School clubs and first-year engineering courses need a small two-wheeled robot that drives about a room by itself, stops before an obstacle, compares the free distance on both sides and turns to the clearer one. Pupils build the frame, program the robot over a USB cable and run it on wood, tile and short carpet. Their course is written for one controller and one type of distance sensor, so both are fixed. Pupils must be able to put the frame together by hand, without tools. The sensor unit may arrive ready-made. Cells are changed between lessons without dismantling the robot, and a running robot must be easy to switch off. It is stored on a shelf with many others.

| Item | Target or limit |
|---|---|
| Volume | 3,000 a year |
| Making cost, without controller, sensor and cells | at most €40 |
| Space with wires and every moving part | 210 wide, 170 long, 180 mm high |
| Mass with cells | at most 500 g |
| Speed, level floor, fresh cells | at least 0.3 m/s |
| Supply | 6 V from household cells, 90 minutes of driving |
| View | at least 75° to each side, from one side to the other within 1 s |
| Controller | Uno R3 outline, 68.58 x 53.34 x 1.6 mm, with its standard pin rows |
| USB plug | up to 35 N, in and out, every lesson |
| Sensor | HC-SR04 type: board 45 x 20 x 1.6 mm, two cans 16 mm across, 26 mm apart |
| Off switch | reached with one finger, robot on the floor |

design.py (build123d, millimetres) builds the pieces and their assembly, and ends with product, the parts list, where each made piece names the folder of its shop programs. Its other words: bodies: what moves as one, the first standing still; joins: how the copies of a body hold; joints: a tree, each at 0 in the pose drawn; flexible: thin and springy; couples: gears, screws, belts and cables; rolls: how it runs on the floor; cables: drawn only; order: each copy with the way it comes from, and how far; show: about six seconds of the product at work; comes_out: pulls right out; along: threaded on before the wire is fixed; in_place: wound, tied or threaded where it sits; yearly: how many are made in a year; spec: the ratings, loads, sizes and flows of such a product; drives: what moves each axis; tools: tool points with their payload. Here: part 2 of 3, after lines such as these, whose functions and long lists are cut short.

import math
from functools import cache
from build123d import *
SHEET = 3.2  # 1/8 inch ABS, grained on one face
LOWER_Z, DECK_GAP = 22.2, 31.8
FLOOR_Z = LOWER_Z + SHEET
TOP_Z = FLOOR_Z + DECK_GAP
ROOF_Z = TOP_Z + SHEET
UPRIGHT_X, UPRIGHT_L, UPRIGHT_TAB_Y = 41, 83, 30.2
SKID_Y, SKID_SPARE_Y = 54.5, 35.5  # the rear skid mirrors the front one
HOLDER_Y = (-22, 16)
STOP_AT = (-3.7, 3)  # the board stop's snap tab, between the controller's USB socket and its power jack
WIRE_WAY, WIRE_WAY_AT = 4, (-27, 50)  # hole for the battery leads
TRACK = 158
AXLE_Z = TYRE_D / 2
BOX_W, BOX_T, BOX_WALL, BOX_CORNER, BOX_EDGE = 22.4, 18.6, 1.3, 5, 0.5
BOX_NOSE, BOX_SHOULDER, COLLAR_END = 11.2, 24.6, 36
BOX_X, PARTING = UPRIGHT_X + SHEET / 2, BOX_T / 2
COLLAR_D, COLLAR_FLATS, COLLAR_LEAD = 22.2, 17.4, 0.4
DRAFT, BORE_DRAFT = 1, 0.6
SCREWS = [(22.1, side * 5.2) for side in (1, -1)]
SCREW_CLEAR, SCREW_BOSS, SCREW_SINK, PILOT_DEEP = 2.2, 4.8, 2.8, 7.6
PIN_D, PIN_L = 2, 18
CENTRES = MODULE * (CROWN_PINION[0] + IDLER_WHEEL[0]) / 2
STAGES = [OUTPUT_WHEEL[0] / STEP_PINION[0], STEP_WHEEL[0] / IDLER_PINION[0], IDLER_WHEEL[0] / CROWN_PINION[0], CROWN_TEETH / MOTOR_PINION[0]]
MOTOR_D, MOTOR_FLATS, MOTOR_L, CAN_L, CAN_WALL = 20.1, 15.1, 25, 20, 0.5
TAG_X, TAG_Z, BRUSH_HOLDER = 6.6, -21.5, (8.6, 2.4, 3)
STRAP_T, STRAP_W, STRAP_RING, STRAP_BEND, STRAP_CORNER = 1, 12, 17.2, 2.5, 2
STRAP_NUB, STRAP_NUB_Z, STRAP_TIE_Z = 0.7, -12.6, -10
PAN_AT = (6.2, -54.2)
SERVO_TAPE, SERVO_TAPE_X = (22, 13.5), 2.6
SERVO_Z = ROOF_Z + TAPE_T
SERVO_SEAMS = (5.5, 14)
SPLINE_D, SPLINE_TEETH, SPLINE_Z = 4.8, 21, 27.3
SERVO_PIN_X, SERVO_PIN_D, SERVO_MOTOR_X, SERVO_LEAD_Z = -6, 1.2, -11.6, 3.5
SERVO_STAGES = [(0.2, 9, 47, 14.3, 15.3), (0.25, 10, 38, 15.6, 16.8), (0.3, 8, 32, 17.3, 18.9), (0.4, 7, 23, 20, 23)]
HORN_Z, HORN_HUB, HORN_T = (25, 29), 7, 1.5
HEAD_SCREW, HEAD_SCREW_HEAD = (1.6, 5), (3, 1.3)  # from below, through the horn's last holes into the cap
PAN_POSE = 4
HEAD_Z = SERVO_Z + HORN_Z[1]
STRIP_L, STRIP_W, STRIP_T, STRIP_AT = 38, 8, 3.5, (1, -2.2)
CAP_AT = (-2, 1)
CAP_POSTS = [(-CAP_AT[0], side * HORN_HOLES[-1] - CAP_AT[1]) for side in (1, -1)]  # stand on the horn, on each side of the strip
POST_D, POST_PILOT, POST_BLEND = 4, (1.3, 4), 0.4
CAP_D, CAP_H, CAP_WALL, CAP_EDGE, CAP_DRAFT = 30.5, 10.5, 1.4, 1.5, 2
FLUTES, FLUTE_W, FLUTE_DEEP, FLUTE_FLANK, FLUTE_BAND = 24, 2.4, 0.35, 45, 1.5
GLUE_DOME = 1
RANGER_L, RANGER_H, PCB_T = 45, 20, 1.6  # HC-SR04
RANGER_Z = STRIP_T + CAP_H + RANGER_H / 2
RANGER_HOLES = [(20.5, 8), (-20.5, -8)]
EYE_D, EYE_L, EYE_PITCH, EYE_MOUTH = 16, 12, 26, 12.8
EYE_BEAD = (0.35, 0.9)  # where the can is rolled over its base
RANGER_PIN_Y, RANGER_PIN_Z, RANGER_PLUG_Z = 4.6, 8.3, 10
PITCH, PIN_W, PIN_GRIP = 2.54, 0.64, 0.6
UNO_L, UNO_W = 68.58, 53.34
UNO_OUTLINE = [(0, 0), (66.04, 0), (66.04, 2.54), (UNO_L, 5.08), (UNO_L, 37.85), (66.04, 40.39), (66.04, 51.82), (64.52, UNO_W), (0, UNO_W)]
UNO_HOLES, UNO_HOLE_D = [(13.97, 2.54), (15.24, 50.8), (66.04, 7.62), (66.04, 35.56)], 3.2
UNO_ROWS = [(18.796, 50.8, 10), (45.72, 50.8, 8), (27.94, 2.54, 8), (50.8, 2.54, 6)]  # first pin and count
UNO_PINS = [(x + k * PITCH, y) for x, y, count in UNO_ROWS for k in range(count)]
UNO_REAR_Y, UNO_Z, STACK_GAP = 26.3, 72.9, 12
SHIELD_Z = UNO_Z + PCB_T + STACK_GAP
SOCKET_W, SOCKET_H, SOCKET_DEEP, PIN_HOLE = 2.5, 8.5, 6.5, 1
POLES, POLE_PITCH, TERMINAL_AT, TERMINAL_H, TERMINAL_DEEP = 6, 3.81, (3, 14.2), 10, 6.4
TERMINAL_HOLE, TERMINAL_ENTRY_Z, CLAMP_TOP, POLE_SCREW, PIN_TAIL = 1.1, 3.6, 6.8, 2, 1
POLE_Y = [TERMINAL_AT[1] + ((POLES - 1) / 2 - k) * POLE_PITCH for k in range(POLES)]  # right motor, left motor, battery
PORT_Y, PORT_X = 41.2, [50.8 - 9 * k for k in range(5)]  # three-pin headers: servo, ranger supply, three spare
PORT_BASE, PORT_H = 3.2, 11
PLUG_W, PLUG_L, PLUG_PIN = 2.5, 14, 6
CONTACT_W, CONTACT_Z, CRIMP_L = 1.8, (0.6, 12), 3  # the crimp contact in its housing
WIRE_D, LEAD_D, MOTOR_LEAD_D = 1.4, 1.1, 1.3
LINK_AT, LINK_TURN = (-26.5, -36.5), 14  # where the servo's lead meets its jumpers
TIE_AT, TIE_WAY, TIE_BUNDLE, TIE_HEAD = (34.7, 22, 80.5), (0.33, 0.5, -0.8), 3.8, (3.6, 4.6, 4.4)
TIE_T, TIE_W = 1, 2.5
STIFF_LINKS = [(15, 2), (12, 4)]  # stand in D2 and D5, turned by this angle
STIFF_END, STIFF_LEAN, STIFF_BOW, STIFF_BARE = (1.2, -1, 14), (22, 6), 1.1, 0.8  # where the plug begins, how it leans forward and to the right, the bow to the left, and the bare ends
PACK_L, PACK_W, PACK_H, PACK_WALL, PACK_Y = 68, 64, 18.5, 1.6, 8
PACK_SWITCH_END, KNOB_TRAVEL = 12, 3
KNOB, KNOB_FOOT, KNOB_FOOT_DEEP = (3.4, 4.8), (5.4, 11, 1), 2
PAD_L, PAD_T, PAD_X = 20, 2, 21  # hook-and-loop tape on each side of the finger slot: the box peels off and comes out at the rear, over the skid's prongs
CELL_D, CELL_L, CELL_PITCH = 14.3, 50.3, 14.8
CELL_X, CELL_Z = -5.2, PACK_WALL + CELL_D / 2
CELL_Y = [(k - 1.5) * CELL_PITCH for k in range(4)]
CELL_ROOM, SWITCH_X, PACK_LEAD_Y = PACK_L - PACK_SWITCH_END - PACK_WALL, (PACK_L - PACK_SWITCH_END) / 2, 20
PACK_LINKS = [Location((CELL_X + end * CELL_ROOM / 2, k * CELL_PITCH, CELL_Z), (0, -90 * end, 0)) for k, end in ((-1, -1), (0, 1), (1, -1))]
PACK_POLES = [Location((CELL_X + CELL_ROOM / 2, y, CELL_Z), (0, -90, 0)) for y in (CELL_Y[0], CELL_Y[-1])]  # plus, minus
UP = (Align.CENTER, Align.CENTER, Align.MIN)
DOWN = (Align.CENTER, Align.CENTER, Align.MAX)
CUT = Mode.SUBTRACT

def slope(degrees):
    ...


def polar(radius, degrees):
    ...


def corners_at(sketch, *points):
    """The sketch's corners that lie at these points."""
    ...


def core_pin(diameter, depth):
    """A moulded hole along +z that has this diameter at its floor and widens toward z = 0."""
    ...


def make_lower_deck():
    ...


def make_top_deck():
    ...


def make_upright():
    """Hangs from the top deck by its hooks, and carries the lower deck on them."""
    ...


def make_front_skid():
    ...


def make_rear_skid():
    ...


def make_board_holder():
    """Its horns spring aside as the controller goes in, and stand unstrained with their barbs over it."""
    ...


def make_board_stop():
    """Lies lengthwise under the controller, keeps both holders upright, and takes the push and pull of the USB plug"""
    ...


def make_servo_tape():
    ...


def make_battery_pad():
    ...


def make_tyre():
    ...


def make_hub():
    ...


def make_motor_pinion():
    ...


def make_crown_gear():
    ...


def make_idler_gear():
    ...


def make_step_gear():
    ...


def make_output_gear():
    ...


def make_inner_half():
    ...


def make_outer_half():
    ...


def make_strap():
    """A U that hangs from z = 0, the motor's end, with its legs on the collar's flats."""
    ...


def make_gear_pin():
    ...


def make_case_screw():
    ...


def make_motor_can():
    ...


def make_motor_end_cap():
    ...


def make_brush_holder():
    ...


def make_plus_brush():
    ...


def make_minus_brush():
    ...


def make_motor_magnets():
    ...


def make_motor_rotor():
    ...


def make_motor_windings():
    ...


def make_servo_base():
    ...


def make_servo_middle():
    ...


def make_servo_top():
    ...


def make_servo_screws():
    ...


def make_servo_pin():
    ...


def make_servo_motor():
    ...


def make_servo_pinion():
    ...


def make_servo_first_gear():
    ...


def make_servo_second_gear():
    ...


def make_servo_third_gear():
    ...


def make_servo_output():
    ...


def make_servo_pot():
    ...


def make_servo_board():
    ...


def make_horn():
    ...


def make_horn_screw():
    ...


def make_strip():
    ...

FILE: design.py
def make_head_screw():
    (d, length), (head, high) = HEAD_SCREW, HEAD_SCREW_HEAD
    with BuildPart() as screw:
        with BuildSketch(Plane.XZ):
            Polygon((0, -length), (0.15, -length), (d / 2, 1.3 - length), (d / 2, 0), (head / 2, 0), (head / 2, 0.8), (1.05, high), (0, high), align=None)
        revolve(axis=Axis.Z)
        with Locations((0, 0, high)), PolarLocations(0, 2, angular_range=180):
            Box(1.6, 0.4, 0.8, align=DOWN, mode=CUT)
    return screw.part


def cap_body(inset):
    with BuildPart() as body:
        with Locations((0, 0, inset)):
            Cone(CAP_D / 2 - inset - (CAP_H - inset) * slope(CAP_DRAFT), CAP_D / 2 - inset, CAP_H - inset, align=UP)
        fillet(body.edges().group_by(Axis.Z)[0], max(CAP_EDGE - inset, 0.7))
    return body.part


@cache
def make_cap():
    floor, height = CAP_D / 2 - CAP_H * slope(CAP_DRAFT) - FLUTE_DEEP, CAP_H - FLUTE_BAND
    with BuildPart() as flute:  # a flat panel, which widens toward the closed end
        with BuildSketch(Plane((floor, 0, 0), (0, 1, 0), (1, 0, -slope(CAP_DRAFT)))):
            Trapezoid(FLUTE_W + 2 * height * slope(DRAFT), height, 90 - DRAFT, align=(Align.CENTER, Align.MIN))
        extrude(amount=2 * FLUTE_DEEP, taper=-FLUTE_FLANK)
    with BuildPart() as cap:
        add(cap_body(0))
        add(cap_body(CAP_WALL), mode=CUT)
        with PolarLocations(0, FLUTES, 180 / FLUTES):
            add(flute.part, mode=CUT)
        with Locations(*CAP_POSTS):
            Cone(POST_D / 2, POST_D / 2 + STRIP_T * slope(DRAFT), STRIP_T, align=DOWN)
        fillet([e for e in cap.edges().filter_by(GeomType.CIRCLE).filter_by_position(Axis.Z, -0.01, 0.01) if e.radius < POST_D], POST_BLEND)
        with Locations(*[(x, y, -STRIP_T) for x, y in CAP_POSTS]):
            add(core_pin(*POST_PILOT), mode=CUT)
            Cone(HEAD_SCREW[0] / 2 + 0.2, POST_PILOT[0] / 2, 0.35, align=UP, mode=CUT)  # lead-in
    return cap.part


def make_glue():
    """Fills the cap, rises round the ranger's lower edge and runs down both sides to the strip."""
    with BuildPart() as glue:
        with BuildSketch(Plane.XZ):
            with BuildLine():
                Polyline((0, CAP_H + GLUE_DOME), (0, CAP_H), (CAP_D / 2 - 0.7, CAP_H))
                TangentArc((0, CAP_H + GLUE_DOME), (CAP_D / 2 - 0.7, CAP_H), tangent=(1, 0))
            make_face()
        revolve(axis=Axis.Z)
        with BuildPart(mode=Mode.PRIVATE) as run:
            with BuildSketch(Plane.XZ):
                with BuildLine():
                    side = Spline((3.4, 0), (4.6, 3), (4.5, 7), (3.9, CAP_H - 0.5), (0, CAP_H + GLUE_DOME + 0.6), tangents=((1, 1), (-1, 0)))
                    Polyline(side @ 1, (0, 0), side @ 0)
                make_face()
            revolve(axis=Axis.Z)
        with Locations(*[polar(CAP_D / 2 - 2.6, angle) for angle in (-14, 194)]):
            add(run.part)
        add(cap_body(0), mode=CUT)
        add(cap_body(CAP_WALL))
        with Locations((0, 0, CAP_H)):
            Box(RANGER_L, PCB_T, RANGER_H, align=UP, mode=CUT)
    return glue.part


def make_ranger_board():
    with BuildPart() as board:
        Box(RANGER_L, PCB_T, RANGER_H)
        with BuildSketch(Plane.XZ):
            with Locations(*RANGER_HOLES):
                Circle(1)
        extrude(amount=PCB_T, both=True, mode=CUT)
        with GridLocations(PITCH, 0, 4, 1):
            add(make_ranger_pin(), mode=CUT)
    return board.part


RANGER_FACE = Plane.XZ.offset(PCB_T / 2)


def make_ranger_can():
    r, mouth = EYE_D / 2, EYE_MOUTH / 2
    bead = [(r + EYE_BEAD[0], 0), (r + EYE_BEAD[0], EYE_BEAD[1])]
    with BuildPart() as can:
        with BuildSketch(Plane.XZ) as section:
            Polygon((0, 0), *bead, (r, EYE_BEAD[1]), (r, EYE_L), (mouth, EYE_L), (mouth, EYE_L - 0.6), (r - 0.5, EYE_L - 0.6), (r - 0.5, 3), (1, 3), (1, 6.5), (3.6, 8.6), (3.4, 8.8), (0, 6.9), align=None)
            fillet(corners_at(section, (r, EYE_L)), 0.8)
            fillet(corners_at(section, *bead), 0.3)
        revolve(axis=Axis.Z)
    return can.part


def make_ranger_mesh():
    with BuildPart() as mesh:
        with BuildSketch(Plane.XY.offset(EYE_L - 0.6)):
            Circle(EYE_D / 2 - 0.5)
            with Locations(*[p for p in GridLocations(1, 1, 13, 13).local_locations if p.position.length < EYE_MOUTH / 2]):
                Rectangle(0.6, 0.6, mode=CUT)
        extrude(amount=-0.2)
    return mesh.part


def make_ranger_crystal():
    with BuildPart() as crystal:
        with BuildSketch(RANGER_FACE):
            with Locations((0, -6.6)):
                SlotOverall(10.2, 3.8)
        extrude(amount=3.5)
        fillet(crystal.edges().group_by(Axis.Y)[0], 0.5)
        with BuildSketch(RANGER_FACE):
            with Locations((0, -6.6)):
                SlotOverall(11, 4.6)
        extrude(amount=0.6)
    return crystal.part


def make_ranger_chips():
    back = (Align.CENTER, Align.MIN, Align.CENTER)
    with BuildPart() as chips:
        with Locations((0, PCB_T / 2, -1)), GridLocations(15, 0, 3, 1):
            Box(3.9, 1.5, 8.7, align=back)  # driver, timer and amplifier
        with Locations((0, PCB_T / 2, RANGER_PIN_Z)):
            Box(4 * PITCH, SOCKET_W, SOCKET_W, align=back)  # the header's bar
        with GridLocations(PITCH, 0, 4, 1):
            add(make_ranger_pin(), mode=CUT)
    return chips.part


def make_ranger_pin():
    with BuildPart() as pin:
        with Locations((0, -PCB_T / 2 - 0.9, RANGER_PIN_Z)):
            Box(PIN_W, RANGER_PIN_Y + PCB_T / 2 + 0.9, PIN_W, align=(Align.CENTER, Align.MIN, Align.CENTER))
        with Locations((0, RANGER_PIN_Y, RANGER_PIN_Z - PIN_W / 2)):
            Box(PIN_W, PIN_W, RANGER_PLUG_Z + PLUG_PIN - RANGER_PIN_Z, align=UP)
        with Locations(Location((0, -PCB_T / 2, RANGER_PIN_Z), (90, 0, 0))):
            Cone(0.9, 0.5, 0.6, align=UP)  # solder
    return pin.part


# Controller and shield


def uno_outline():
    with BuildSketch() as outline:
        Polygon(*UNO_OUTLINE, align=None)
        fillet(outline.vertices(), 1)
        with Locations(*UNO_HOLES):
            Circle(UNO_HOLE_D / 2, mode=CUT)
    return outline.sketch


def socket_strips():
    with BuildPart() as strips:
        for x, y, count in UNO_ROWS:
            with Locations((x + (count - 1) * PITCH / 2, y, PCB_T)):
                Box(count * PITCH, SOCKET_W, SOCKET_H, align=UP)
        with Locations(*[(x, y, PCB_T + SOCKET_H) for x, y in UNO_PINS]):
            Box(PIN_GRIP, PIN_GRIP, SOCKET_DEEP, align=DOWN, mode=CUT)
            Box(1.6, 1.6, 0.8, align=DOWN, mode=CUT)  # leads the pin in
    return strips.part


def make_controller_board():
    with BuildPart() as board:
        extrude(uno_outline(), PCB_T)
    return board.part


def make_controller_sockets():
    return socket_strips()


def make_controller_chips():
    with BuildPart() as chips:
        with Locations((0, 0, PCB_T)):
            for at, size in (((46.4, 16.4), (35.6, 10, 7)), ((20, 34.5), (5, 5, 1)), ((7.5, 17.5), (3.5, 6.5, 1.7)), ((64.9, 27.9), (5, 7.6, 8)), ((6, 49), (6, 6, 3.5))):
                with Locations(at):  # processor, USB bridge, regulator, programming header, reset button
                    Box(*size, align=UP)
            with Locations((5.2, 7.6)):
                Box(14, 9, 10.8, align=UP)  # 5.5 x 2.1 power jack
        with Locations(Location((-1.8, 7.6, PCB_T + 6.4), (0, 90, 0))):
            Cylinder(3.15, 9.5, align=UP, mode=CUT)
            Cylinder(1, 9.5, align=UP)
    return chips.part


def make_controller_cans():
    with BuildPart() as cans:
        with Locations((0, 0, PCB_T)):
            with Locations((1.7, 38.1)):
                Box(16, 12, 10.9, align=UP)  # USB-B socket
            with Locations((18.5, 9), (25.5, 9)):
                Cylinder(3.15, 5.5, align=UP)  # capacitors
        with BuildSketch(Plane.XY.offset(PCB_T)):
            with Locations((19, 26)):
                SlotOverall(11, 4.6)  # 16 MHz crystal
        extrude(amount=3.6)
        with BuildSketch(Plane.YZ.offset(-6.3)):
            with Locations((38.1, PCB_T + 5.8)):
                Rectangle(8.45, 7.8)
                Rectangle(5.6, 3.2, mode=CUT)
        extrude(amount=8.9, mode=CUT)
    return cans.part


def make_shield():
    with BuildPart() as shield:
        with BuildSketch():
            add(uno_outline())
            with Locations(*UNO_PINS, *[(x + k * PITCH, PORT_Y) for x in PORT_X for k in (-1, 0, 1)]):
                Circle(PIN_HOLE / 2, mode=CUT)
            with Locations(*[(TERMINAL_AT[0], y) for y in POLE_Y]):
                Circle(TERMINAL_HOLE / 2, mode=CUT)
        extrude(amount=PCB_T)
    return shield.part


def make_stacking_sockets():
    with BuildPart() as strips:
        add(socket_strips())
        with Locations(*[(x, y, PCB_T) for x, y in UNO_PINS]):
            Box(PIN_GRIP, PIN_GRIP, SOCKET_H, align=UP, mode=CUT)
    return strips.part


def make_stacking_pin():
    with BuildPart() as pin:
        Box(PIN_W, PIN_W, PCB_T + STACK_GAP - SOCKET_H + SOCKET_DEEP, align=DOWN)
        Box(PIN_W, PIN_W, SOCKET_H - SOCKET_DEEP, align=UP)
    return pin.part


def make_terminal_block():
    """The origin is on the board's face, in the middle of the pins; the wires enter from -x."""
    with BuildPart() as block:
        with BuildSketch(Plane.XZ):
            Polygon((-TERMINAL_DEEP / 2, 0), (TERMINAL_DEEP / 2, 0), (TERMINAL_DEEP / 2, 6.5), (TERMINAL_DEEP / 2 - 0.5, TERMINAL_H), (0.8 - TERMINAL_DEEP / 2, TERMINAL_H), (-TERMINAL_DEEP / 2, 6.5), align=None)
        extrude(amount=POLES * POLE_PITCH / 2, both=True)
        with GridLocations(0, POLE_PITCH, 1, POLES):
            with Locations((0, 0, CLAMP_TOP)):
                Cylinder(1.5, TERMINAL_H, align=UP, mode=CUT)
            with Locations((0, 0, 1.6)):
                Box(3.2, 2.8, CLAMP_TOP - 1.6, align=UP, mode=CUT)
            with Locations((-TERMINAL_DEEP / 2, 0, TERMINAL_ENTRY_Z)):
                Box(4, 2.2, 2.2, mode=CUT)  # wire entry
            with Locations((TERMINAL_DEEP / 2, 0, 2.5)):
                Box(4, 1.1, 4, align=UP, mode=CUT)  # test slot
            Cylinder(0.45, 2, align=UP, mode=CUT)
    return block.part


def make_terminal_clamp():
    with BuildPart() as clamp:
        with Locations((0, 0, 1.6)):
            Box(3.2, 2.8, CLAMP_TOP - 1.6, align=UP)
            Cylinder(0.45, 1.6 + PCB_T + PIN_TAIL, align=DOWN)
        with Locations((0, 0, TERMINAL_ENTRY_Z - PIN_W / 2)):
            Box(3.2, 2.1, 1.5, align=UP, mode=CUT)
            Cylinder(POLE_SCREW / 2, CLAMP_TOP, align=UP, mode=CUT)
    return clamp.part


def make_terminal_screw():
    """Run down on a pin or a stripped end."""
    with BuildPart() as screw:
        with Locations((0, 0, TERMINAL_H - 0.6)):
            Cylinder(POLE_SCREW / 2, TERMINAL_H - 0.6 - TERMINAL_ENTRY_Z - PIN_W / 2, align=DOWN)
            Cylinder(1.4, 1.8, align=DOWN)
            Box(0.5, 3, 0.7, align=DOWN, mode=CUT)
    return screw.part


def make_port():
    """A three-pin header with a locking wall; the origin is on the board's face."""
    with BuildPart() as port:
        with Locations((0, -0.3)):
            Box(3 * PITCH + 0.4, 5.6, PORT_BASE, align=UP)
        with Locations((0, -2.5)):
            Box(3 * PITCH + 0.4, 1.2, PORT_H, align=UP)
        with GridLocations(PITCH, 0, 3, 1):
            Box(PIN_GRIP, PIN_GRIP, PORT_BASE, align=UP, mode=CUT)
    return port.part


def make_port_pin():
    with BuildPart() as pin:
        with Locations((0, 0, -PCB_T - PIN_TAIL)):
            Box(PIN_W, PIN_W, PIN_TAIL + PCB_T + PORT_BASE + PLUG_PIN, align=UP)
    return pin.part


# Wiring


def contact_body():
    with BuildPart() as body:
        with Locations((0, 0, CONTACT_Z[0])):
            Box(CONTACT_W, CONTACT_W, CONTACT_Z[1] - CONTACT_Z[0], align=UP)
        with Locations((0, 0, CONTACT_Z[1])):
            Cylinder(WIRE_D / 2 + 0.05, CRIMP_L, align=DOWN, mode=CUT)
    return body.part


def make_socket_contact():
    with BuildPart() as contact:
        add(contact_body())
        Box(PIN_GRIP, PIN_GRIP, PLUG_PIN + 0.5, align=UP, mode=CUT)
    return contact.part


def make_pin_contact():
    with BuildPart() as contact:
        add(contact_body())
        Box(PIN_W, PIN_W, 2 * PLUG_PIN)
    return contact.part


def plug(ways):
    """A crimp housing at 2.54 pitch: pins enter at z = 0, wires leave at the top."""
    with BuildPart() as housing:
        Box(PLUG_W + (ways - 1) * PITCH, PLUG_W, PLUG_L, align=UP)
        chamfer(housing.edges().filter_by(Axis.Z), 0.15)
        with GridLocations(PITCH, 0, ways, 1):
            Box(PIN_HOLE, PIN_HOLE, PLUG_PIN, align=UP, mode=CUT)
            add(contact_body(), mode=CUT)
            with Locations((0, 0, PLUG_L)):
                Cylinder(WIRE_D / 2 + 0.05, PLUG_L - PLUG_PIN, align=DOWN, mode=CUT)
            with Locations((0, PLUG_W / 2, 4)):
                Box(1.4, PLUG_W - CONTACT_W, 2, mode=CUT)  # latch window
    return housing.part


def make_jumper_plug():
    return plug(1)


def make_servo_plug():
    return plug(3)


STIFF_TIP = Pos(*STIFF_END) * Rot(*STIFF_LEAN, 0)


def make_wire_link():
    """A stiff insulated wire that stands bowed in a socket and carries a jumper's plug."""
    foot, top = Vector(0, 0, STIFF_BARE), (STIFF_TIP * Pos(0, 0, -STIFF_BARE)).position
    with BuildPart() as link:
        with BuildLine() as path:
            bow = ThreePointArc(foot, (foot + top) / 2 - Vector(STIFF_BOW, 0), top)
        with BuildSketch(Plane(foot, z_dir=bow % 0)):
            Circle(WIRE_D / 2)
        sweep(path=path.line)
        with Locations((0, 0, -SOCKET_DEEP)):
            Box(PIN_W, PIN_W, SOCKET_DEEP + STIFF_BARE + 0.3, align=UP)
        with Locations(STIFF_TIP * Pos(0, 0, PLUG_PIN)):
            Box(PIN_W, PIN_W, PLUG_PIN + STIFF_BARE + 0.3, align=DOWN)
    return link.part


def tie_round(bundle):
    """A cable tie drawn tight round this section, with its head at the +x end."""
    r = bundle.bounding_box().max.X
    with BuildPart() as tie:
        extrude(offset(bundle, TIE_T, mode=Mode.PRIVATE), TIE_W / 2, both=True)
        with Locations((r + 2.2, 0)):
            Box(*TIE_HEAD)
        fillet(tie.edges().group_by(Axis.X)[-1], 0.6)
        extrude(bundle, TIE_W, both=True, mode=CUT)
        with Locations((r + 2.8, -0.7)):
            Box(3, 1.4, 2.7, mode=CUT)  # the pawl's window
        with Locations((r + 4, 0.6)):
            Box(2, TIE_T, TIE_W)  # the tail, cut short
    return tie.part


def make_cable_tie():
    return tie_round(Circle(TIE_BUNDLE / 2))


def make_lead_stop():
    """A tie on the battery leads that can't pass the deck's hole, so no pull from the box reaches the terminals"""
    return tie_round(Circle(WIRE_D + 0.05))


def make_motor_tie():
    """Binds a motor's two leads to the inner leg of its strap, so no pull reaches the solder tags."""
    return tie_round(RectangleRounded(STRAP_W + 0.4, STRAP_T + MOTOR_LEAD_D + 0.1, 0.2))


# Battery box


def pack_dovetail(play):
    with BuildPart() as tail:
        with BuildSketch(Plane.YZ.offset(-PACK_L / 2)):
            Polygon((PACK_W / 2 - 1 - play, PACK_H - 1.8), (PACK_W / 2 - 2 - play, PACK_H), (2 + play - PACK_W / 2, PACK_H), (1 + play - PACK_W / 2, PACK_H - 1.8), align=None)
        extrude(amount=PACK_L - PACK_SWITCH_END - play)
    return tail.part


def make_pack_case():
    with BuildPart() as case:
        Box(PACK_L, PACK_W, PACK_H, align=UP)
        fillet(case.edges().filter_by(Axis.Z), 1.5)
        with Locations((CELL_X, 0, PACK_WALL)):
            Box(CELL_ROOM, 4 * CELL_PITCH, PACK_H - PACK_WALL - 1.7, align=UP, mode=CUT)
        add(pack_dovetail(0), mode=CUT)
        with Locations((SWITCH_X, 0, PACK_WALL)):
            Box(PACK_SWITCH_END - 2 * PACK_WALL, 4 * CELL_PITCH, PACK_H - 2 * PACK_WALL - 2, align=UP, mode=CUT)  # room for the switch
        with Locations((SWITCH_X, 0, PACK_H)):
            Box(KNOB[0] + 0.2, KNOB[1] + KNOB_TRAVEL, 2 * KNOB_FOOT_DEEP, mode=CUT)
        with Locations((SWITCH_X, 0, PACK_H - KNOB_FOOT_DEEP)):
            Box(KNOB_FOOT[0] + 0.2, KNOB_FOOT[1] + KNOB_TRAVEL, KNOB_FOOT[2] + 0.2, mode=CUT)
        add(make_pack_switch(), mode=CUT)
        with Locations(*PACK_LINKS):
            add(make_pack_link(), mode=CUT)
        with Locations(*PACK_POLES):
            add(make_pack_pole(), mode=CUT)
        with Locations((PACK_L / 2, PACK_LEAD_Y, CELL_Z)):
            Box(4, 4, 2, mode=CUT)  # the leads' way out
    return case.part


def pack_contact(cells):
    """Coil contacts that stand along z on one plate, riveted to the wall; a link joins two cells."""
    with BuildPart() as contact:
        with BuildSketch():
            RectangleRounded(8, 8 + (cells - 1) * CELL_PITCH, 1)
        extrude(amount=0.3)
        with GridLocations(0, CELL_PITCH, 1, cells):
            Cone(3.5, 2.4, (CELL_ROOM - CELL_L) / 2, align=UP)
            Cylinder(1, PACK_WALL - 0.4, align=DOWN)
            with Locations((0, 0, 0.4 - PACK_WALL)):
                Cylinder(1.8, 0.4, align=DOWN)
    return contact.part


def make_pack_link():
    return pack_contact(2)


def make_pack_pole():
    return pack_contact(1)


def make_pack_switch():
    with BuildPart() as switch:
        with Locations((SWITCH_X, 0, PACK_WALL / 2)):
            Box(KNOB_FOOT[0], KNOB_FOOT[1] + KNOB_TRAVEL, PACK_H - KNOB_FOOT_DEEP - KNOB_FOOT[2] / 2 - 0.1 - PACK_WALL / 2, align=UP)
    return switch.part


def make_pack_lid():
    with BuildPart() as lid:
        add(pack_dovetail(0.1))
        with Locations((10 - PACK_L / 2, 0, PACK_H)), GridLocations(2, 0, 5, 1):
            Box(0.8, 25, 1, mode=CUT)  # grip for the thumb
    return lid.part


def make_pack_knob():
    with BuildPart() as knob:
        with Locations((SWITCH_X, -KNOB_TRAVEL / 2, PACK_H)):
            Box(*KNOB, 2 * KNOB_FOOT_DEEP)
            with Locations((0, 0, -KNOB_FOOT_DEEP)):
                Box(*KNOB_FOOT)
    return knob.part


def make_cell():
    with BuildPart() as cell:
        Cylinder(CELL_D / 2, CELL_L - 1.2, align=UP)
        chamfer(cell.edges().filter_by(GeomType.CIRCLE), 0.4)
        Cylinder(2.55, CELL_L, align=UP)
    return cell.part


# Places
SIDES = {"right": 1, "left": -1}
SKIDS = [Plane((-s * SHEET / 2, -s * SKID_Y, LOWER_Z), (0, s, 0), (s, 0, 0)).location for s in (1, -1)]
GEARBOXES = [Plane((s * BOX_X, 0, AXLE_Z), (0, 0, 1), (s, 0, 0)).location for s in SIDES.values()]
MOTORS = [box * Plane((BOX_SHOULDER, 0, PARTING), (0, 1, 0), (-1, 0, 0)).location for box in GEARBOXES]
STRAPS = [box * Plane((BOX_SHOULDER + MOTOR_L, 0, PARTING), (0, 0, 1), (1, 0, 0)).location for box in GEARBOXES]
MOTOR_TIES = [at * Pos(-(COLLAR_FLATS + STRAP_T + MOTOR_LEAD_D) / 2 - 0.05, 0, STRAP_TIE_Z) * Rot(0, 0, 90 * s) for at, s in zip(STRAPS, SIDES.values())]
HUBS = [box * Pos(0, 0, TRACK / 2 - BOX_X) for box in GEARBOXES]
TYRES = [Plane((s * TRACK / 2, 0, AXLE_Z), (0, 0, 1), (-1, 0, 0)).location * Rot(0, 0, turn) for s, turn in ((1, -10), (-1, -14))]
SERVO = Pos(*PAN_AT, SERVO_Z)
HORN = SERVO * Rot(0, 0, PAN_POSE)
HEAD = Pos(*PAN_AT, HEAD_Z) * Rot(0, 0, PAN_POSE)
CAP = HEAD * Pos(*CAP_AT, STRIP_T)
RANGER = HEAD * Pos(*CAP_AT, RANGER_Z)
EYES = [RANGER * RANGER_FACE.location * Pos(s * EYE_PITCH / 2, 0) for s in SIDES.values()]
UNO = Pos(-UNO_W / 2, UNO_REAR_Y, UNO_Z) * Rot(0, 0, -90)
SHIELD = Pos(0, 0, SHIELD_Z - UNO_Z) * UNO
TERMINAL = SHIELD * Pos(*TERMINAL_AT, PCB_T)
PORTS = [SHIELD * Pos(x, PORT_Y, PCB_T) for x in PORT_X]
PACK = Pos(0, PACK_Y, FLOOR_Z + 2 * PAD_T) * Rot(0, 0, 90)
RANGER_PLUGS = [RANGER * Pos((k - 1.5) * PITCH, RANGER_PIN_Y, RANGER_PLUG_Z) for k in range(4)]  # ground, echo, trigger, 5 V
PORT_PLUGS = [PORTS[port] * Pos(k * PITCH, 0, PORT_BASE) for port, k in ((0, 1), (0, 0), (0, -1), (1, 1), (1, 0))]
POLE_ENTRIES = [SHIELD * Pos(TERMINAL_AT[0] - TERMINAL_DEEP / 2, y, PCB_T + TERMINAL_ENTRY_Z) * Rot(0, -90, 0) for y in POLE_Y]
MOTOR_PLUGS = [entry * Pos(0, 0, 0.6) for entry in POLE_ENTRIES[:4]]
LINK = Pos(*LINK_AT, ROOF_Z + PITCH + PLUG_W / 2) * Rot(0, 0, LINK_TURN) * Pos(PLUG_L, 0, 0) * Rot(0, 90, 0)
LINK_PLUGS = [LINK * Pos(k * PITCH, 0, 0) * Rot(180, 0, 0) for k in (1, 0, -1)]  # ground, 5 V, signal
STIFF_FEET = [SHIELD * Pos(*UNO_PINS[pin], PCB_T + SOCKET_H) * Rot(0, 0, 90 + turn) for pin, turn in STIFF_LINKS]
JOINTS = [foot * STIFF_TIP for foot in STIFF_FEET]
TIE = Plane(TIE_AT, Vector(TIE_WAY).cross(Vector(-0.8, 0.5, 0)), TIE_WAY).location

if __name__ == "__main__":
    upright, holder, hub, tyre, pad = make_upright(), make_board_holder(), make_hub(), make_tyre(), make_battery_pad()
    inner, outer, pin, screw, strap = make_inner_half(), make_outer_half(), make_gear_pin(), make_case_screw(), make_strap()
    pinion, crown, idler, step, output = make_motor_pinion(), make_crown_gear(), make_idler_gear(), make_step_gear(), make_output_gear()
    can, end_cap, magnets, rotor, windings = make_motor_can(), make_motor_end_cap(), make_motor_magnets(), make_motor_rotor(), make_motor_windings()
    plus_brush, minus_brush, brush_holder, motor_tie = make_plus_brush(), make_minus_brush(), make_brush_holder(), make_motor_tie()
    link, pole, head_screw = make_pack_link(), make_pack_pole(), make_head_screw()
    ranger_pin, stacking_pin, clamp, clamp_screw = make_ranger_pin(), make_stacking_pin(), make_terminal_clamp(), make_terminal_screw()
    eye, mesh, port, port_pin, cell = make_ranger_can(), make_ranger_mesh(), make_port(), make_port_pin(), make_cell()
    jumper_plug, socket_contact, pin_contact, wire_link = make_jumper_plug(), make_socket_contact(), make_pin_contact(), make_wire_link()
    assembly = Compound(children=[
        Pos(0, 0, LOWER_Z) * make_lower_deck(),  # Lower deck-1
        Pos(0, 0, TOP_Z) * make_top_deck(),  # Top deck-1
        *[Plane((s * (UPRIGHT_X - SHEET / 2), 0, FLOOR_Z + DECK_GAP / 2), (0, s, 0), (s, 0, 0)).location * upright for s in SIDES.values()],  # Upright
        SKIDS[0] * make_front_skid(),  # Front skid-1
        SKIDS[1] * make_rear_skid(),  # Rear skid-1
        *[Pos(0, y + SHEET / 2, ROOF_Z) * Rot(90, 0, 0) * holder for y in HOLDER_Y],  # Board holder
        Plane((STOP_AT[0] - SHEET / 2, STOP_AT[1], ROOF_Z), (0, 1, 0), (1, 0, 0)).location * make_board_stop(),  # Board stop-1
        *[box * Pos(0, 0, PARTING) * Rot(180, 0, 0) * inner for box in GEARBOXES],  # Gearbox inner half
        *[box * Pos(0, 0, PARTING) * outer for box in GEARBOXES],  # Gearbox outer half

        *[box * Pos(CENTRES, 0, PARTING - PIN_L / 2) * pin for box in GEARBOXES],  # Gear pin
        *[box * Pos(x, y, BOX_T - SCREW_SINK) * screw for box in GEARBOXES for x, y in SCREWS],  # Case screw
        *[box * Pos(CENTRES, 0, 0) * crown for box in GEARBOXES],  # Crown gear
        *[box * idler for box in GEARBOXES],  # Idler gear
        *[box * Pos(CENTRES, 0, 0) * step for box in GEARBOXES],  # Step gear
        *[box * output for box in GEARBOXES],  # Output gear
        *[at * pinion for at in MOTORS],  # Motor pinion
        *[at * can for at in MOTORS],  # Motor can
        *[at * end_cap for at in MOTORS],  # Motor end cap
        *[at * plus_brush for at in MOTORS],  # Motor plus brush
        *[at * minus_brush for at in MOTORS],  # Motor minus brush
        *[at * brush_holder for at in MOTORS],  # Motor brush holder
        *[at * magnets for at in MOTORS],  # Motor magnets
        *[at * rotor for at in MOTORS],  # Motor rotor
        *[at * windings for at in MOTORS],  # Motor windings
        *[at * strap for at in STRAPS],  # Motor strap
        *[at * hub for at in HUBS],  # Hub
        *[at * tyre for at in TYRES],  # Tyre
        Pos(SERVO_TAPE_X, PAN_AT[1], ROOF_Z) * make_servo_tape(),  # Servo tape-1
        SERVO * make_servo_base(),  # Servo base-1
        SERVO * make_servo_middle(),  # Servo case-1
        SERVO * make_servo_top(),  # Servo top-1
        SERVO * make_servo_screws(),  # Servo screws-1
        SERVO * make_servo_pin(),  # Servo gear pin-1
        SERVO * make_servo_motor(),  # Servo motor-1
        SERVO * make_servo_pot(),  # Servo potentiometer-1
        SERVO * make_servo_board(),  # Servo board-1
        SERVO * Pos(SERVO_MOTOR_X, 0, 0) * make_servo_pinion(),  # Servo pinion-1
        SERVO * Pos(SERVO_PIN_X, 0, 0) * make_servo_first_gear(),  # Servo first gear-1
        SERVO * make_servo_second_gear(),  # Servo second gear-1
        SERVO * Pos(SERVO_PIN_X, 0, 0) * make_servo_third_gear(),  # Servo third gear-1
        SERVO * make_servo_output(),  # Servo output-1
        HORN * make_horn(),  # Horn-1
        HORN * make_horn_screw(),  # Horn screw-1
        HEAD * Pos(*STRIP_AT) * make_strip(),  # Strip-1
        CAP * make_cap(),  # Cap-1
        *[CAP * Pos(x, y, -STRIP_T - HORN_T) * Rot(180, 0, 0) * head_screw for x, y in CAP_POSTS],  # Head screw
        CAP * make_glue(),  # Glue-1
        RANGER * make_ranger_board(),  # Ranger board-1
        *[at * eye for at in EYES],  # Ranger transducer
        *[at * mesh for at in EYES],  # Ranger mesh
        RANGER * make_ranger_crystal(),  # Ranger crystal-1
        RANGER * make_ranger_chips(),  # Ranger chips-1
        *[RANGER * Pos((k - 1.5) * PITCH, 0, 0) * ranger_pin for k in range(4)],  # Ranger pin
        UNO * make_controller_board(),  # Controller board-1
        UNO * make_controller_sockets(),  # Controller sockets-1
        UNO * make_controller_chips(),  # Controller chips-1
        UNO * make_controller_cans(),  # Controller USB and cans-1
        SHIELD * make_shield(),  # Motor shield-1
        SHIELD * make_stacking_sockets(),  # Stacking sockets-1
        *[SHIELD * Pos(x, y, PCB_T) * stacking_pin for x, y in UNO_PINS],  # Stacking pin
        TERMINAL * make_terminal_block(),  # Terminal block-1
        *[SHIELD * Pos(TERMINAL_AT[0], y, PCB_T) * clamp for y in POLE_Y],  # Terminal clamp
        *[SHIELD * Pos(TERMINAL_AT[0], y, PCB_T) * clamp_screw for y in POLE_Y],  # Terminal screw
        *[at * port for at in PORTS[:3]],  # Output header
        *[at * port for at in PORTS[3:]],  # Input header
        *[at * Pos(k * PITCH, 0, 0) * port_pin for at in PORTS for k in (1, 0, -1)],  # Header pin
        *[at * jumper_plug for at in RANGER_PLUGS + PORT_PLUGS + JOINTS],  # Socket plug
        *[at * socket_contact for at in RANGER_PLUGS + PORT_PLUGS + JOINTS],  # Socket contact
        *[at * jumper_plug for at in MOTOR_PLUGS + LINK_PLUGS],  # Pin plug
        *[at * pin_contact for at in MOTOR_PLUGS + LINK_PLUGS],  # Pin contact
        LINK * make_servo_plug(),  # Servo plug-1
        *[LINK * Pos(k * PITCH, 0, 0) * socket_contact for k in (1, 0, -1)],  # Servo contact
        *[at * wire_link for at in STIFF_FEET],  # Wire link
        TIE * make_cable_tie(),  # Cable tie-1
        *[at * motor_tie for at in MOTOR_TIES],  # Motor tie
        Pos(*WIRE_WAY_AT, ROOF_Z + TIE_HEAD[2] / 2) * Rot(0, 0, 90) * make_lead_stop(),  # Lead stop-1
        *[Pos(s * PAD_X, PACK_Y, FLOOR_Z + k * PAD_T) * pad for k in range(2) for s in SIDES.values()],  # Battery pad
        PACK * make_pack_case(),  # Battery box-1
        *[PACK * at * link for at in PACK_LINKS],  # Battery link
        *[PACK * at * pole for at in PACK_POLES],  # Battery contact
        PACK * make_pack_switch(),  # Power switch-1
        PACK * make_pack_lid(),  # Battery lid-1
        PACK * make_pack_knob(),  # Switch knob-1
        *[PACK * Pos(CELL_X, y, CELL_Z) * Rot(0, 90 * (-1) ** k, 0) * Pos(0, 0, -CELL_L / 2) * cell for k, y in enumerate(CELL_Y)],  # Cell
    ])


def spot(place, x=0, y=0, z=0):
    return [round(v, 2) for v in (place * Pos(x, y, z)).position]


def straight(place, start, end):
    """Two points on a plug's or a socket's axis."""
    return spot(place, z=start), spot(place, z=end)


def wire(colour, *points, d=WIRE_D, on_head=0):
    """A wire that flows through the points; the first on_head of them pan with the head."""
    way = [Vector(*p) for p in points]
    legs = [(b - a).normalized() for a, b in zip(way, way[1:])]
    flow = [legs[0], legs[0], *[(a + b).normalized() for a, b in zip(legs[1:], legs[2:-1])], legs[-1], legs[-1]]
    return {"d": d, "finish": f"{colour} plastic", "through": [["head" if k < on_head else "frame", list(p), [round(v, 3) for v in t]] for k, (p, t) in enumerate(zip(points, flow))]}


def out_of(place):
    return straight(place, CONTACT_Z[1] - CRIMP_L + 0.5, PLUG_L)


def into(place):
    return out_of(place)[::-1]


def through_tie(across, along):
    return [spot(TIE, across, along, z) for z in (5, -5)]


def motor_lead(colour, motor, tag, pole, *way):
    """From its tag round the strap's edge and down through the tie, under the boards, and up ahead of the switch's window to its terminal."""
    flat, outside, edge = MOTOR_FLATS / 2 + 0.3, COLLAR_FLATS / 2 + STRAP_T + MOTOR_LEAD_D / 2 + 0.05, STRAP_W / 2 + 0.9
    tie = -MOTOR_L - STRAP_TIE_Z
    start = [(tag * TAG_X, flat, TAG_Z), (tag * edge, flat + 1, TAG_Z + 0.7), (tag * 5.5, outside + 0.05, tie - 1.8), (tag * 4.4, outside + 0.1, tie + 1.6)]
    x, y, z = spot(MOTOR_PLUGS[pole], z=PLUG_L)
    return wire(colour, *[spot(MOTORS[motor], *p) for p in start], *way, (x + 1, y + 4.4, z - 5), *into(MOTOR_PLUGS[pole]), d=MOTOR_LEAD_D)


def battery_lead(colour, pole, side, *inside):
    """Out of the battery box's end, round a slack loop that lets the box come out, and up through the top deck to the terminals."""
    way = [*inside, (PACK_L / 2, PACK_LEAD_Y + side)]
    x, y, z = WIRE_WAY_AT[0] + side * WIRE_D / 2, WIRE_WAY_AT[1], 37 + 0.8 * side
    loop = [(-18 - side, 47.5, z + 0.4), (-8, 50, z), (8, 48.5, z), (16, 51, z), (17, 58, z), (9, 62, z), (-8, 61, z + 2), (x + 4, 56 - side, 44.5)]
    rise = [(x, y, TOP_Z - 2), (x, y, ROOF_Z + 5), (x + 1, 48, 78), (-20 + 1.9 * side, 39, 89)]
    return wire(colour, *[spot(PACK, *p, CELL_Z) for p in way], *loop, *rise, *straight(POLE_ENTRIES[pole], 3, -2.4))


def pole_thread(male, low):
    return [{"male": male, "d": POLE_SCREW, "pitch": 0.4, "from": [0, 0, CLAMP_TOP], "to": [0, 0, low]}]


def bought(name, material, finish, grams):
    return {"bought": name, "material": material, "finish": finish, "grams": grams}


def made(folder, material, finish):
    return {"folder": folder, "material": material, "finish": finish}


def copies(number, *names):
    return [f"{name}-{number}" for name in names]


def numbered(name, last, first=1):
    return [f"{name}-{k}" for k in range(first, last + 1)]


def put(names, way, travel):
    return {"put": names, "from": list(way), "travel": travel}


GEARMOTOR = "TT gear motor 1:48, 3-6 V, 200 rpm, 1 A stalled, shaft on one side, with rear motor shaft"
SERVO_UNIT = "hobby servo micro 9 g, plastic gears, 4.8-6 V, 0.16 N m"
RANGER_UNIT = "ultrasonic ranger HC-SR04, 5 V 15 mA, 20 mm to 4 m"
CONTROLLER = "controller module Arduino Uno R3, 5 V 50 mA"
STACKING = "stacking header set for Uno R3, 2.54 mm pitch, 3 A"
TERMINALS = "terminal block, 6 poles, pcb 3.81 mm, 10 A"
HEADER = "locking pin header 1x3, 2.54 mm pitch, 3 A"
FEMALE_END, MALE_END = "jumper wire end, female, 2.54 mm, 3 A", "jumper wire end, male, 2.54 mm, 3 A"
LEAD_END = "servo lead plug, female 1x3, 2.54 mm, 3 A"
TIE_NAME = "cable tie 2.5 x 100, nylon, 80 N"
PACK_UNIT = "switched battery box for four AA cells, sliding lid, coil contacts, 6 V 3 A"
GEARMOTOR_PARTS = ("Gearbox inner half", "Gearbox outer half", "Gear pin", "Crown gear", "Idler gear", "Step gear", "Output gear", "Motor pinion", "Motor can", "Motor end cap",
                   "Motor plus brush", "Motor minus brush", "Motor brush holder", "Motor magnets", "Motor rotor", "Motor windings", "Motor strap")
SERVO_PARTS = copies(1, "Servo base", "Servo case", "Servo top", "Servo screws", "Servo gear pin", "Servo motor", "Servo potentiometer", "Servo board",
                     "Servo pinion", "Servo first gear", "Servo second gear", "Servo third gear", "Servo output")
RANGER_PARTS = copies(1, "Ranger board", "Ranger crystal", "Ranger chips") + numbered("Ranger transducer", 2) + numbered("Ranger mesh", 2) + numbered("Ranger pin", 4)
HEADERS = {header: numbered("Header pin", 3 * k + 3, 3 * k + 1) for k, header in enumerate(numbered("Output header", 3) + numbered("Input header", 2))}
STACKING_PINS, CLAMPS = numbered("Stacking pin", len(UNO_PINS)), numbered("Terminal clamp", POLES)
SERVO_BLUE = "#1560f0 clear"
ABOVE, BELOW = (0, 0, 1), (0, 0, -1)

bodies, joints, couples, joins, gearmotors, wheels = {"frame": []}, [], [], [], [], []
for n, (side, s) in enumerate(SIDES.items(), 1):
    box, outward = GEARBOXES[n - 1], (s, 0, 0)
    train = [(f"{side} wheel", "Output gear", spot(box), [1, 0, 0]), (f"{side} step gear", "Step gear", spot(box, CENTRES), [1, 0, 0]),
             (f"{side} idler", "Idler gear", spot(box), [1, 0, 0]), (f"{side} crown", "Crown gear", spot(box, CENTRES), [1, 0, 0]),
             (f"{side} rotor", "Motor pinion", spot(MOTORS[n - 1]), [0, 0, -s])]
    for name, piece, at, axis in train:
        bodies[name] = copies(n, piece)
        joints.append({"name": name, "type": "hinge", "on": "frame", "moves": name, "at": at, "axis": axis})
    bodies[f"{side} wheel"] += copies(n, "Hub", "Tyre")
    bodies[f"{side} rotor"] += copies(n, "Motor rotor", "Motor windings")
    couples += [{"follows": b[0], "drive": a[0], "ratio": -ratio, "between": copies(n, b[1], a[1])} for a, b, ratio in zip(train, train[1:], STAGES)]
    joins += [[*copies(n, "Hub", "Output gear"), "press"],
              [*copies(n, "Tyre", "Hub"), "press"],  # stretched over the rim
              [f"Upright-{n}", "Top deck-1", "snap"], ["Lower deck-1", f"Upright-{n}", "snap"],
              [f"Board holder-{n}", "Top deck-1", "snap"], ["Controller board-1", f"Board holder-{n}", "snap"],
              [f"Battery pad-{n}", "Lower deck-1", "glue"], [f"Battery pad-{n + 2}", "Battery box-1", "glue"],
              [f"Battery pad-{n + 2}", f"Battery pad-{n}", "glue"]]  # hooks in loops, which part by hand
    gearmotors += [{"group": f"{side} drive", "steps": [{"put": copies(n, "Upright")}, put(copies(n, *GEARMOTOR_PARTS) + numbered("Case screw", 2 * n, 2 * n - 1), outward, 10)]}]
    wheels += [{"group": f"{side} wheel", "steps": [{"put": copies(n, "Hub")}, put(copies(n, "Tyre"), outward, 28)]}, put([f"@{side} wheel"], outward, 15)]

servo_train = [("pan", "Servo output", 0), ("servo third gear", "Servo third gear", SERVO_PIN_X), ("servo second gear", "Servo second gear", 0),
               ("servo first gear", "Servo first gear", SERVO_PIN_X), ("servo rotor", "Servo pinion", SERVO_MOTOR_X)]
bodies["head"] = copies(1, "Servo output", "Horn", "Horn screw", "Strip", "Cap", "Glue") + numbered("Head screw", 2) + RANGER_PARTS + numbered("Socket plug", 4) + numbered("Socket contact", 4)
joints.append({"name": "pan", "type": "hinge", "on": "frame", "moves": "head", "at": spot(HEAD), "axis": [0, 0, 1], "range": [-90 - PAN_POSE, 90 - PAN_POSE]})
for driver, (name, piece, x), (_, few, many, *_) in zip(servo_train, servo_train[1:], SERVO_STAGES[::-1]):
    bodies[name] = copies(1, piece)
    joints.append({"name": name, "type": "hinge", "on": "frame", "moves": name, "at": spot(SERVO, x, 0, SERVO_SEAMS[1]), "axis": [0, 0, 1]})
    couples.append({"follows": name, "drive": driver[0], "ratio": -many / few, "between": copies(1, piece, driver[1])})

product = {
    "name": "Two-wheel obstacle-avoiding rover",
    "yearly": 3000,
    "pieces": {
        "Lower deck": made("lower_deck", "ABS", "black plastic"),
        "Top deck": made("top_deck", "ABS", "black plastic"),
        "Upright": made("upright", "ABS", "black plastic"),
        "Front skid": made("front_skid", "ABS", "black plastic"),
        "Rear skid": made("rear_skid", "ABS", "black plastic"),
        "Board holder": made("board_holder", "ABS", "black plastic"),
        "Board stop": made("board_stop", "ABS", "black plastic"),
        "Hub": made("hub", "ABS", "#e8c422 plastic"),
        "Tyre": made("tyre", "rubber NR", "black rubber"),
        "Servo tape": made("servo_tape", "foam", "white foam"),  # cut from tape that sticks on both faces
        "Strip": made("strip", "maple", "maple"),
        "Cap": made("cap", "ABS", "white plastic"),
        "Motor shield": made("shield", "FR4", "#17468c plastic"),
        "Gearbox inner half": bought(GEARMOTOR, "ABS", "#e8c422 plastic", 3.6),
        "Gearbox outer half": bought(GEARMOTOR, "ABS", "#e8c422 plastic", 3),
        "Gear pin": bought(GEARMOTOR, "steel", "steel", 0.45),
        "Case screw": bought(GEARMOTOR, "steel", "zinc steel", 0.4),
        "Motor pinion": bought(GEARMOTOR, "pom", "white plastic", 0.07),
        "Crown gear": bought(GEARMOTOR, "PA6", "white plastic", 0.35),
        "Idler gear": bought(GEARMOTOR, "pom", "white plastic", 0.8),
        "Step gear": bought(GEARMOTOR, "PA6", "white plastic", 0.45),
        "Output gear": bought(GEARMOTOR, "pom", "white plastic", 1.35),
        "Motor strap": {**bought(GEARMOTOR, "pc", "clear", 0.7), "flexible": True},
        "Motor can": bought(GEARMOTOR, "steel", "zinc steel", 5.5),
        "Motor end cap": bought(GEARMOTOR, "nylon", "black plastic", 0.9),
        "Motor plus brush": bought(GEARMOTOR, "phosphor bronze", "brass", 0.05),
        "Motor minus brush": bought(GEARMOTOR, "phosphor bronze", "brass", 0.05),
        "Motor brush holder": bought(GEARMOTOR, "nylon", "white plastic", 0.07),
        "Motor magnets": bought(GEARMOTOR, "ferrite", "dark grey paint", 4.5),
        "Motor rotor": bought(GEARMOTOR, "steel", "steel", 4.2),
        "Motor windings": bought(GEARMOTOR, "copper", "copper", 1.7),
        "Servo base": bought(SERVO_UNIT, "pc", SERVO_BLUE, 0.6),
        "Servo case": bought(SERVO_UNIT, "pc", SERVO_BLUE, 0.9),
        "Servo top": bought(SERVO_UNIT, "pc", SERVO_BLUE, 1.1),
        "Servo screws": bought(SERVO_UNIT, "steel", "zinc steel", 0.45),
        "Servo gear pin": bought(SERVO_UNIT, "steel", "steel", 0.1),
        "Servo motor": bought(SERVO_UNIT, "steel", "zinc steel", 3.4),
        "Servo potentiometer": bought(SERVO_UNIT, "pbt", "green plastic", 0.7),
        "Servo board": bought(SERVO_UNIT, "FR4", "#1d6b3a plastic", 0.4),
        "Servo pinion": bought(SERVO_UNIT, "pom", "white plastic", 0.03),
        "Servo first gear": bought(SERVO_UNIT, "pom", "white plastic", 0.1),
        "Servo second gear": bought(SERVO_UNIT, "pom", "white plastic", 0.13),
        "Servo third gear": bought(SERVO_UNIT, "pom", "white plastic", 0.18),
        "Servo output": {**bought(SERVO_UNIT, "pom", "white plastic", 0.35), "threads": [{"male": False, "d": 2, "pitch": 0.4, "from": [0, 0, SPLINE_Z], "to": [0, 0, SPLINE_Z - 5.5]}]},
        "Horn": bought("servo horn, two arms, 21-tooth spline 4.8", "PA6", "white plastic", 0.3),
        "Horn screw": {**bought("servo horn screw M2x5, flat pan head", "steel", "zinc steel", 0.2), "threads": [{"male": True, "d": 2, "pitch": 0.4, "from": [0, 0, HORN_Z[1] - 1.1], "to": [0, 0, HORN_Z[1] - 6.1]}]},
        "Glue": bought("low-melt glue stick, EVA resin, laid in thin layers", "resin", "clear", 6),
        "Head screw": {"bought": f"TAPPING {HEAD_SCREW[0]}x{HEAD_SCREW[1]}"},
        "Ranger board": bought(RANGER_UNIT, "FR4", "#17468c plastic", 2.7),
        "Ranger transducer": bought(RANGER_UNIT, "aluminium", "aluminium", 2.2),
        "Ranger mesh": bought(RANGER_UNIT, "steel", "blackened steel", 0.1),
        "Ranger crystal": bought(RANGER_UNIT, "steel", "nickel", 0.5),
        "Ranger chips": bought(RANGER_UNIT, "epoxy", "black plastic", 0.5),
        "Ranger pin": bought(RANGER_UNIT, "brass", "tin", 0.05),
        "Controller board": bought(CONTROLLER, "FR4", "#12568a plastic", 11.5),
        "Controller sockets": bought(CONTROLLER, "pbt", "black plastic", 2.5),
        "Controller chips": bought(CONTROLLER, "epoxy", "black plastic", 6),
        "Controller USB and cans": bought(CONTROLLER, "steel", "nickel", 5),
        "Stacking sockets": bought(STACKING, "pbt", "black plastic", 2),
        "Stacking pin": bought(STACKING, "brass", "tin", 0.04),
        "Terminal block": bought(TERMINALS, "pa66", "#3f8fd8 plastic", 1.1),
        "Terminal clamp": {**bought(TERMINALS, "brass", "nickel", 0.28), "threads": pole_thread(False, CLAMP_TOP - 2)},
        "Terminal screw": {**bought(TERMINALS, "steel", "zinc steel", 0.18), "threads": pole_thread(True, TERMINAL_ENTRY_Z + PIN_W / 2)},
        "Output header": bought(HEADER, "pa66", "orange plastic", 0.25),
        "Input header": bought(HEADER, "pa66", "white plastic", 0.25),
        "Header pin": bought(HEADER, "brass", "tin", 0.04),
        "Socket plug": bought(FEMALE_END, "pa66", "black plastic", 0.07),
        "Socket contact": bought(FEMALE_END, "brass", "tin", 0.08),
        "Pin plug": bought(MALE_END, "pa66", "black plastic", 0.07),
        "Pin contact": bought(MALE_END, "brass", "tin", 0.1),
        "Servo plug": bought(LEAD_END, "pa66", "black plastic", 0.2),
        "Servo contact": bought(LEAD_END, "brass", "tin", 0.08),
        "Wire link": bought("breadboard wire link, solid 22 AWG, insulated", "copper", "white plastic", 0.1),
        "Cable tie": {**bought(TIE_NAME, "pa66", "white plastic", 0.15), "flexible": True},
        "Lead stop": {**bought(TIE_NAME, "pa66", "white plastic", 0.15), "flexible": True},
        "Motor tie": {**bought(TIE_NAME, "pa66", "white plastic", 0.15), "flexible": True},
        "Battery pad": bought("hook-and-loop tape 20 wide, self-adhesive", "pa66", "black plastic", 0.25),
        "Battery box": bought(PACK_UNIT, "ABS", "black plastic", 21),
        "Battery link": bought(PACK_UNIT, "spring steel", "nickel", 0.7),
        "Battery contact": bought(PACK_UNIT, "spring steel", "nickel", 0.3),
        "Battery lid": bought(PACK_UNIT, "ABS", "black plastic", 6.5),
        "Power switch": bought(PACK_UNIT, "steel", "nickel", 1.5),
        "Switch knob": bought(PACK_UNIT, "ABS", "grey plastic", 0.1),
        "Cell": {"bought": "CELL AA", "grams": 23},
    },
    "bodies": {**bodies, "battery lid": ["Battery lid-1"], "switch": ["Switch knob-1"]},
    "joins": [
        *joins,
        ["Front skid-1", "Lower deck-1", "snap"], ["Rear skid-1", "Lower deck-1", "snap"], ["Board stop-1", "Top deck-1", "snap"],
        ["Servo tape-1", "Top deck-1", "glue"], ["Servo base-1", "Servo tape-1", "glue"],
        ["Strip-1", "Cap-1", "glue"], ["Glue-1", "Cap-1", "glue"], ["Ranger board-1", "Glue-1", "glue"],
        *[[part, "Motor shield-1", "solder"] for part in STACKING_PINS + CLAMPS + numbered("Header pin", 3 * len(HEADERS))],
        *[[pin, header, "press"] for header, pins in HEADERS.items() for pin in pins],
        *[[pin, "Stacking sockets-1", "press"] for pin in STACKING_PINS],
        # Plugged into spring contacts, and pulled out by hand
        *[[pin, "Controller sockets-1", "press"] for pin in STACKING_PINS],
        *[[f"Socket contact-{k}", pin, "press"] for k, pin in enumerate(numbered("Ranger pin", 4) + numbered("Header pin", 5) + numbered("Wire link", 2), 1)],
        *[[link, "Stacking sockets-1", "press"] for link in numbered("Wire link", 2)],
        *[[pin, socket, "press"] for pin, socket in zip(numbered("Pin contact", 7, 5), numbered("Servo contact", 3))],
        ["Servo plug-1", "Top deck-1", "rests"],  # its wires keep it on the deck
    ],
    "joints": [
        *joints,
        {"name": "battery lid", "type": "slide", "on": "frame", "moves": "battery lid", "at": spot(PACK, z=PACK_H), "axis": [0, -1, 0], "range": [0, PACK_L - PACK_SWITCH_END], "comes_out": True},
        {"name": "switch", "type": "slide", "on": "frame", "moves": "switch", "at": spot(PACK, SWITCH_X, 0, PACK_H), "axis": [-1, 0, 0], "range": [0, KNOB_TRAVEL]},
    ],
    "couples": couples,
    "drives": [
        # The wheels' speed is that at 4.5 V, unloaded; the peak is the stall on four cells, which sag
        *[{"joint": f"{side} wheel", "by": copies(n, "Motor can", "Motor rotor"), "rated": 0.03, "peak": 0.08, "speed": 840} for n, side in enumerate(SIDES, 1)],
        {"joint": "pan", "by": ["Servo case-1", "Servo output-1"], "rated": 0.05, "peak": 0.16, "speed": 500},
    ],
    "tools": [{"on": "Ranger board-1", "at": spot(RANGER, 0, -PCB_T / 2 - EYE_L), "payload_kg": 0}],  # the head carries only its ranger
    "rolls": {"along": [0, -1, 0], "wheels": [[f"{side} wheel", f"Tyre-{n}"] for n, side in enumerate(SIDES, 1)]},
    # 6 V, 3 A at the most: four AA cells through the box's switch, the only stop, to terminals 5 (minus) and 6 (plus) of the shield,
    # then through its resettable 3 A fuse, which is for short circuits, and the transistor that blocks reversed cells.
    #   Right motor, 1 A stalled: first bridge of four 4 A MOSFETs (D11, D10), terminals 1 and 2, red and black leads; its current is read at A1.
    #   Left motor, 1 A stalled: second bridge (D6, D7), terminals 3 and 4, red and black leads; its current is read at A0.
    #     The controller shuts a bridge off when its motor draws over 0.55 A for a second.
    # 7.8 V, 0.7 A: the shield's step-up converter, to the bridges' gate drivers and the controller's VIN (stacking pins); the controller then shuts its USB supply off.
    # 5 V, 0.2 A, and 0.7 A for moments: the controller's 1 A regulator, for itself and all five headers, which have one pin-out.
    #   Servo, 0.6 A stalled, with its own driver and potentiometer: first orange header (D4), jumpers (yellow signal, red plus, orange ground) and its lead.
    #   Ranger, 15 mA: red (plus) and blue (ground) jumpers to the second orange header; trigger, orange, to D5; echo, yellow, to D2.
    "cables": [
        wire("blue", *out_of(RANGER_PLUGS[0]), (-1, -47.5, 141), (-3, -42.5, 139.5), (-15.5, -21, 122), (-25, -8, 109), (-31, 1, 94), (-32, 4, 76), (-23, 8, 63), (-19, 16, 61.3), (-11, 24.6, 61.3), (7, 24.8, 61.3), (16.5, 30, 62), (24.5, 41.5, 64), (36, 40, 64), (41.5, 33, 68.5),
             *through_tie(0.75, 0.75), (30.5, 15.5, 92.5), (26, 9, 102), (20, 0, 107), (16, -11, 114), (14.6, -16.5, 112), *into(PORT_PLUGS[3]), on_head=3),
        wire("yellow", *out_of(RANGER_PLUGS[1]), (2.5, -46, 142), (-1.5, -40, 140.5), (-12, -24, 131), (-25.5, -11.5, 112.5), (-31, -4, 100), (-33, 0, 76), (-22.5, 5, 62.4), (-17.2, 16.5, 61.3), (-10, 21.7, 61.3), (7, 21.6, 61.3), (19, 27.5, 61.5), (26, 38.5, 62.5), (35, 37, 63), (38, 31, 69),
             *through_tie(0.75, -0.75), (26.5, 15.5, 93), (24.5, -8, 111.5), (24.5, -25.5, 123.5), (25.5, -36.5, 128.5), *into(JOINTS[0]), on_head=3),
        wire("orange", *out_of(RANGER_PLUGS[2]), (3.5, -46.5, 142.5), (-3.5, -38, 140.5), (-11, -28, 133.5), (-25, -13.5, 115), (-31, -7, 101), (-33, -3, 76), (-23, 5, 64.5), (-18, 16, 62.8), (-10.5, 23.1, 62), (7, 23.2, 62), (17.5, 28.5, 63), (25.3, 39.5, 64.3), (36, 37.5, 65), (39.5, 30, 70),
             *through_tie(-0.75, 0.75), (28, 15, 93), (24, 7, 105.5), (22.5, -6, 114.5), (21.5, -19, 124), (24, -29.5, 129), *into(JOINTS[1]), on_head=3),
        wire("red", *out_of(RANGER_PLUGS[3]), (4.5, -46, 144), (-5, -37.5, 142), (-13.5, -30, 135), (-24, -19.5, 121.5), (-31, -10, 102), (-33, -6, 76), (-21, 2, 63), (-15.8, 16.5, 62.4), (-9.5, 20.2, 61.3), (7, 20, 61.3), (20.5, 26.3, 61.3), (27, 36.5, 61.3), (34, 35, 61.8), (36.5, 29, 68),
             *through_tie(-0.75, -0.75), (27.5, 16.5, 89.5), (25, 8, 98.5), (20.5, 0, 104.5), (16.5, -10.5, 111.5), *into(PORT_PLUGS[4]), on_head=3),
        wire("yellow", *out_of(LINK_PLUGS[2]), (-35, -44, 75), (-41.5, -49, 96), (-43.5, -50, 127), (-39, -47, 146), (-21.5, -40, 155), (-4.5, -31, 149), (3, -26, 138), (9, -23, 122), *into(PORT_PLUGS[2])),
        wire("red", *out_of(LINK_PLUGS[1]), (-38, -47, 69), (-46, -52, 78), (-48.5, -56, 104), (-37.5, -52, 129), (-17.5, -42, 148.5), (-1, -33.5, 149), (10, -27, 131), (12.5, -25, 117), *into(PORT_PLUGS[1])),
        wire("orange", *out_of(LINK_PLUGS[0]), (-37, -48.5, 68), (-44.5, -53, 77.5), (-47, -57, 105), (-36.5, -53, 129), (-16.5, -43, 149), (0, -35, 149.5), (10.5, -29, 132), (13, -27.5, 117), *into(PORT_PLUGS[0])),
        *[wire(colour, *[spot(SERVO, x, k * LEAD_D, SERVO_LEAD_Z) for x in (2.5, 6.5)], (21 - k * LEAD_D, -47.5, 64.5), (19.5 - k * LEAD_D, -36, 65), (12, -28 - k * LEAD_D, 64.5 + k * 1.5),
               *into(LINK * Pos(-k * PITCH, 0, 0)), d=LEAD_D) for k, colour in ((-1, "brown"), (0, "red"), (1, "orange"))],
        motor_lead("red", 0, -1, 0, (38.5, 1.5, 66.2), (33.5, -1.6, 65.3), (26, -2, 63.8), (18, 3, 62.5), (15.4, 16, 62.3), (11, 21.5, 65), (2.5, 27.5, 69), (0.5, 37, 79)),
        motor_lead("black", 0, 1, 1, (38.8, -3, 67.4), (33.5, -2, 67.2), (26, -1, 65.6), (20, 5, 63.2), (17.2, 16, 62.5), (12, 23, 64.4), (1.5, 29.5, 68), (-3, 38, 79)),
        motor_lead("red", 1, -1, 2, (-38, -2, 66), (-31, 5.5, 63), (-25, 11, 61.5), (-21, 17, 62), (-16, 24, 66), (-10.5, 31, 72), (-10.5, 38, 80)),
        motor_lead("black", 1, 1, 3, (-38, 5, 66), (-31, 9, 62.5), (-26, 12.5, 61.3), (-23, 17.5, 62), (-18, 25, 66), (-13, 32, 72), (-13, 38, 80)),
        wire("red", *[spot(PACK, *p, CELL_Z) for p in ((SWITCH_X - 4.6, CELL_Y[0]), (SWITCH_X - 4, CELL_Y[0]), (SWITCH_X, CELL_Y[0] + 4), (SWITCH_X, -6.8))], d=LEAD_D),
        battery_lead("red", 5, -1, (SWITCH_X, 6.8), (SWITCH_X, 12), (SWITCH_X + 1.6, 16.8)),
        battery_lead("black", 4, 1, (SWITCH_X - 4.6, CELL_Y[-1]), (SWITCH_X - 2, CELL_Y[-1])),
    ],
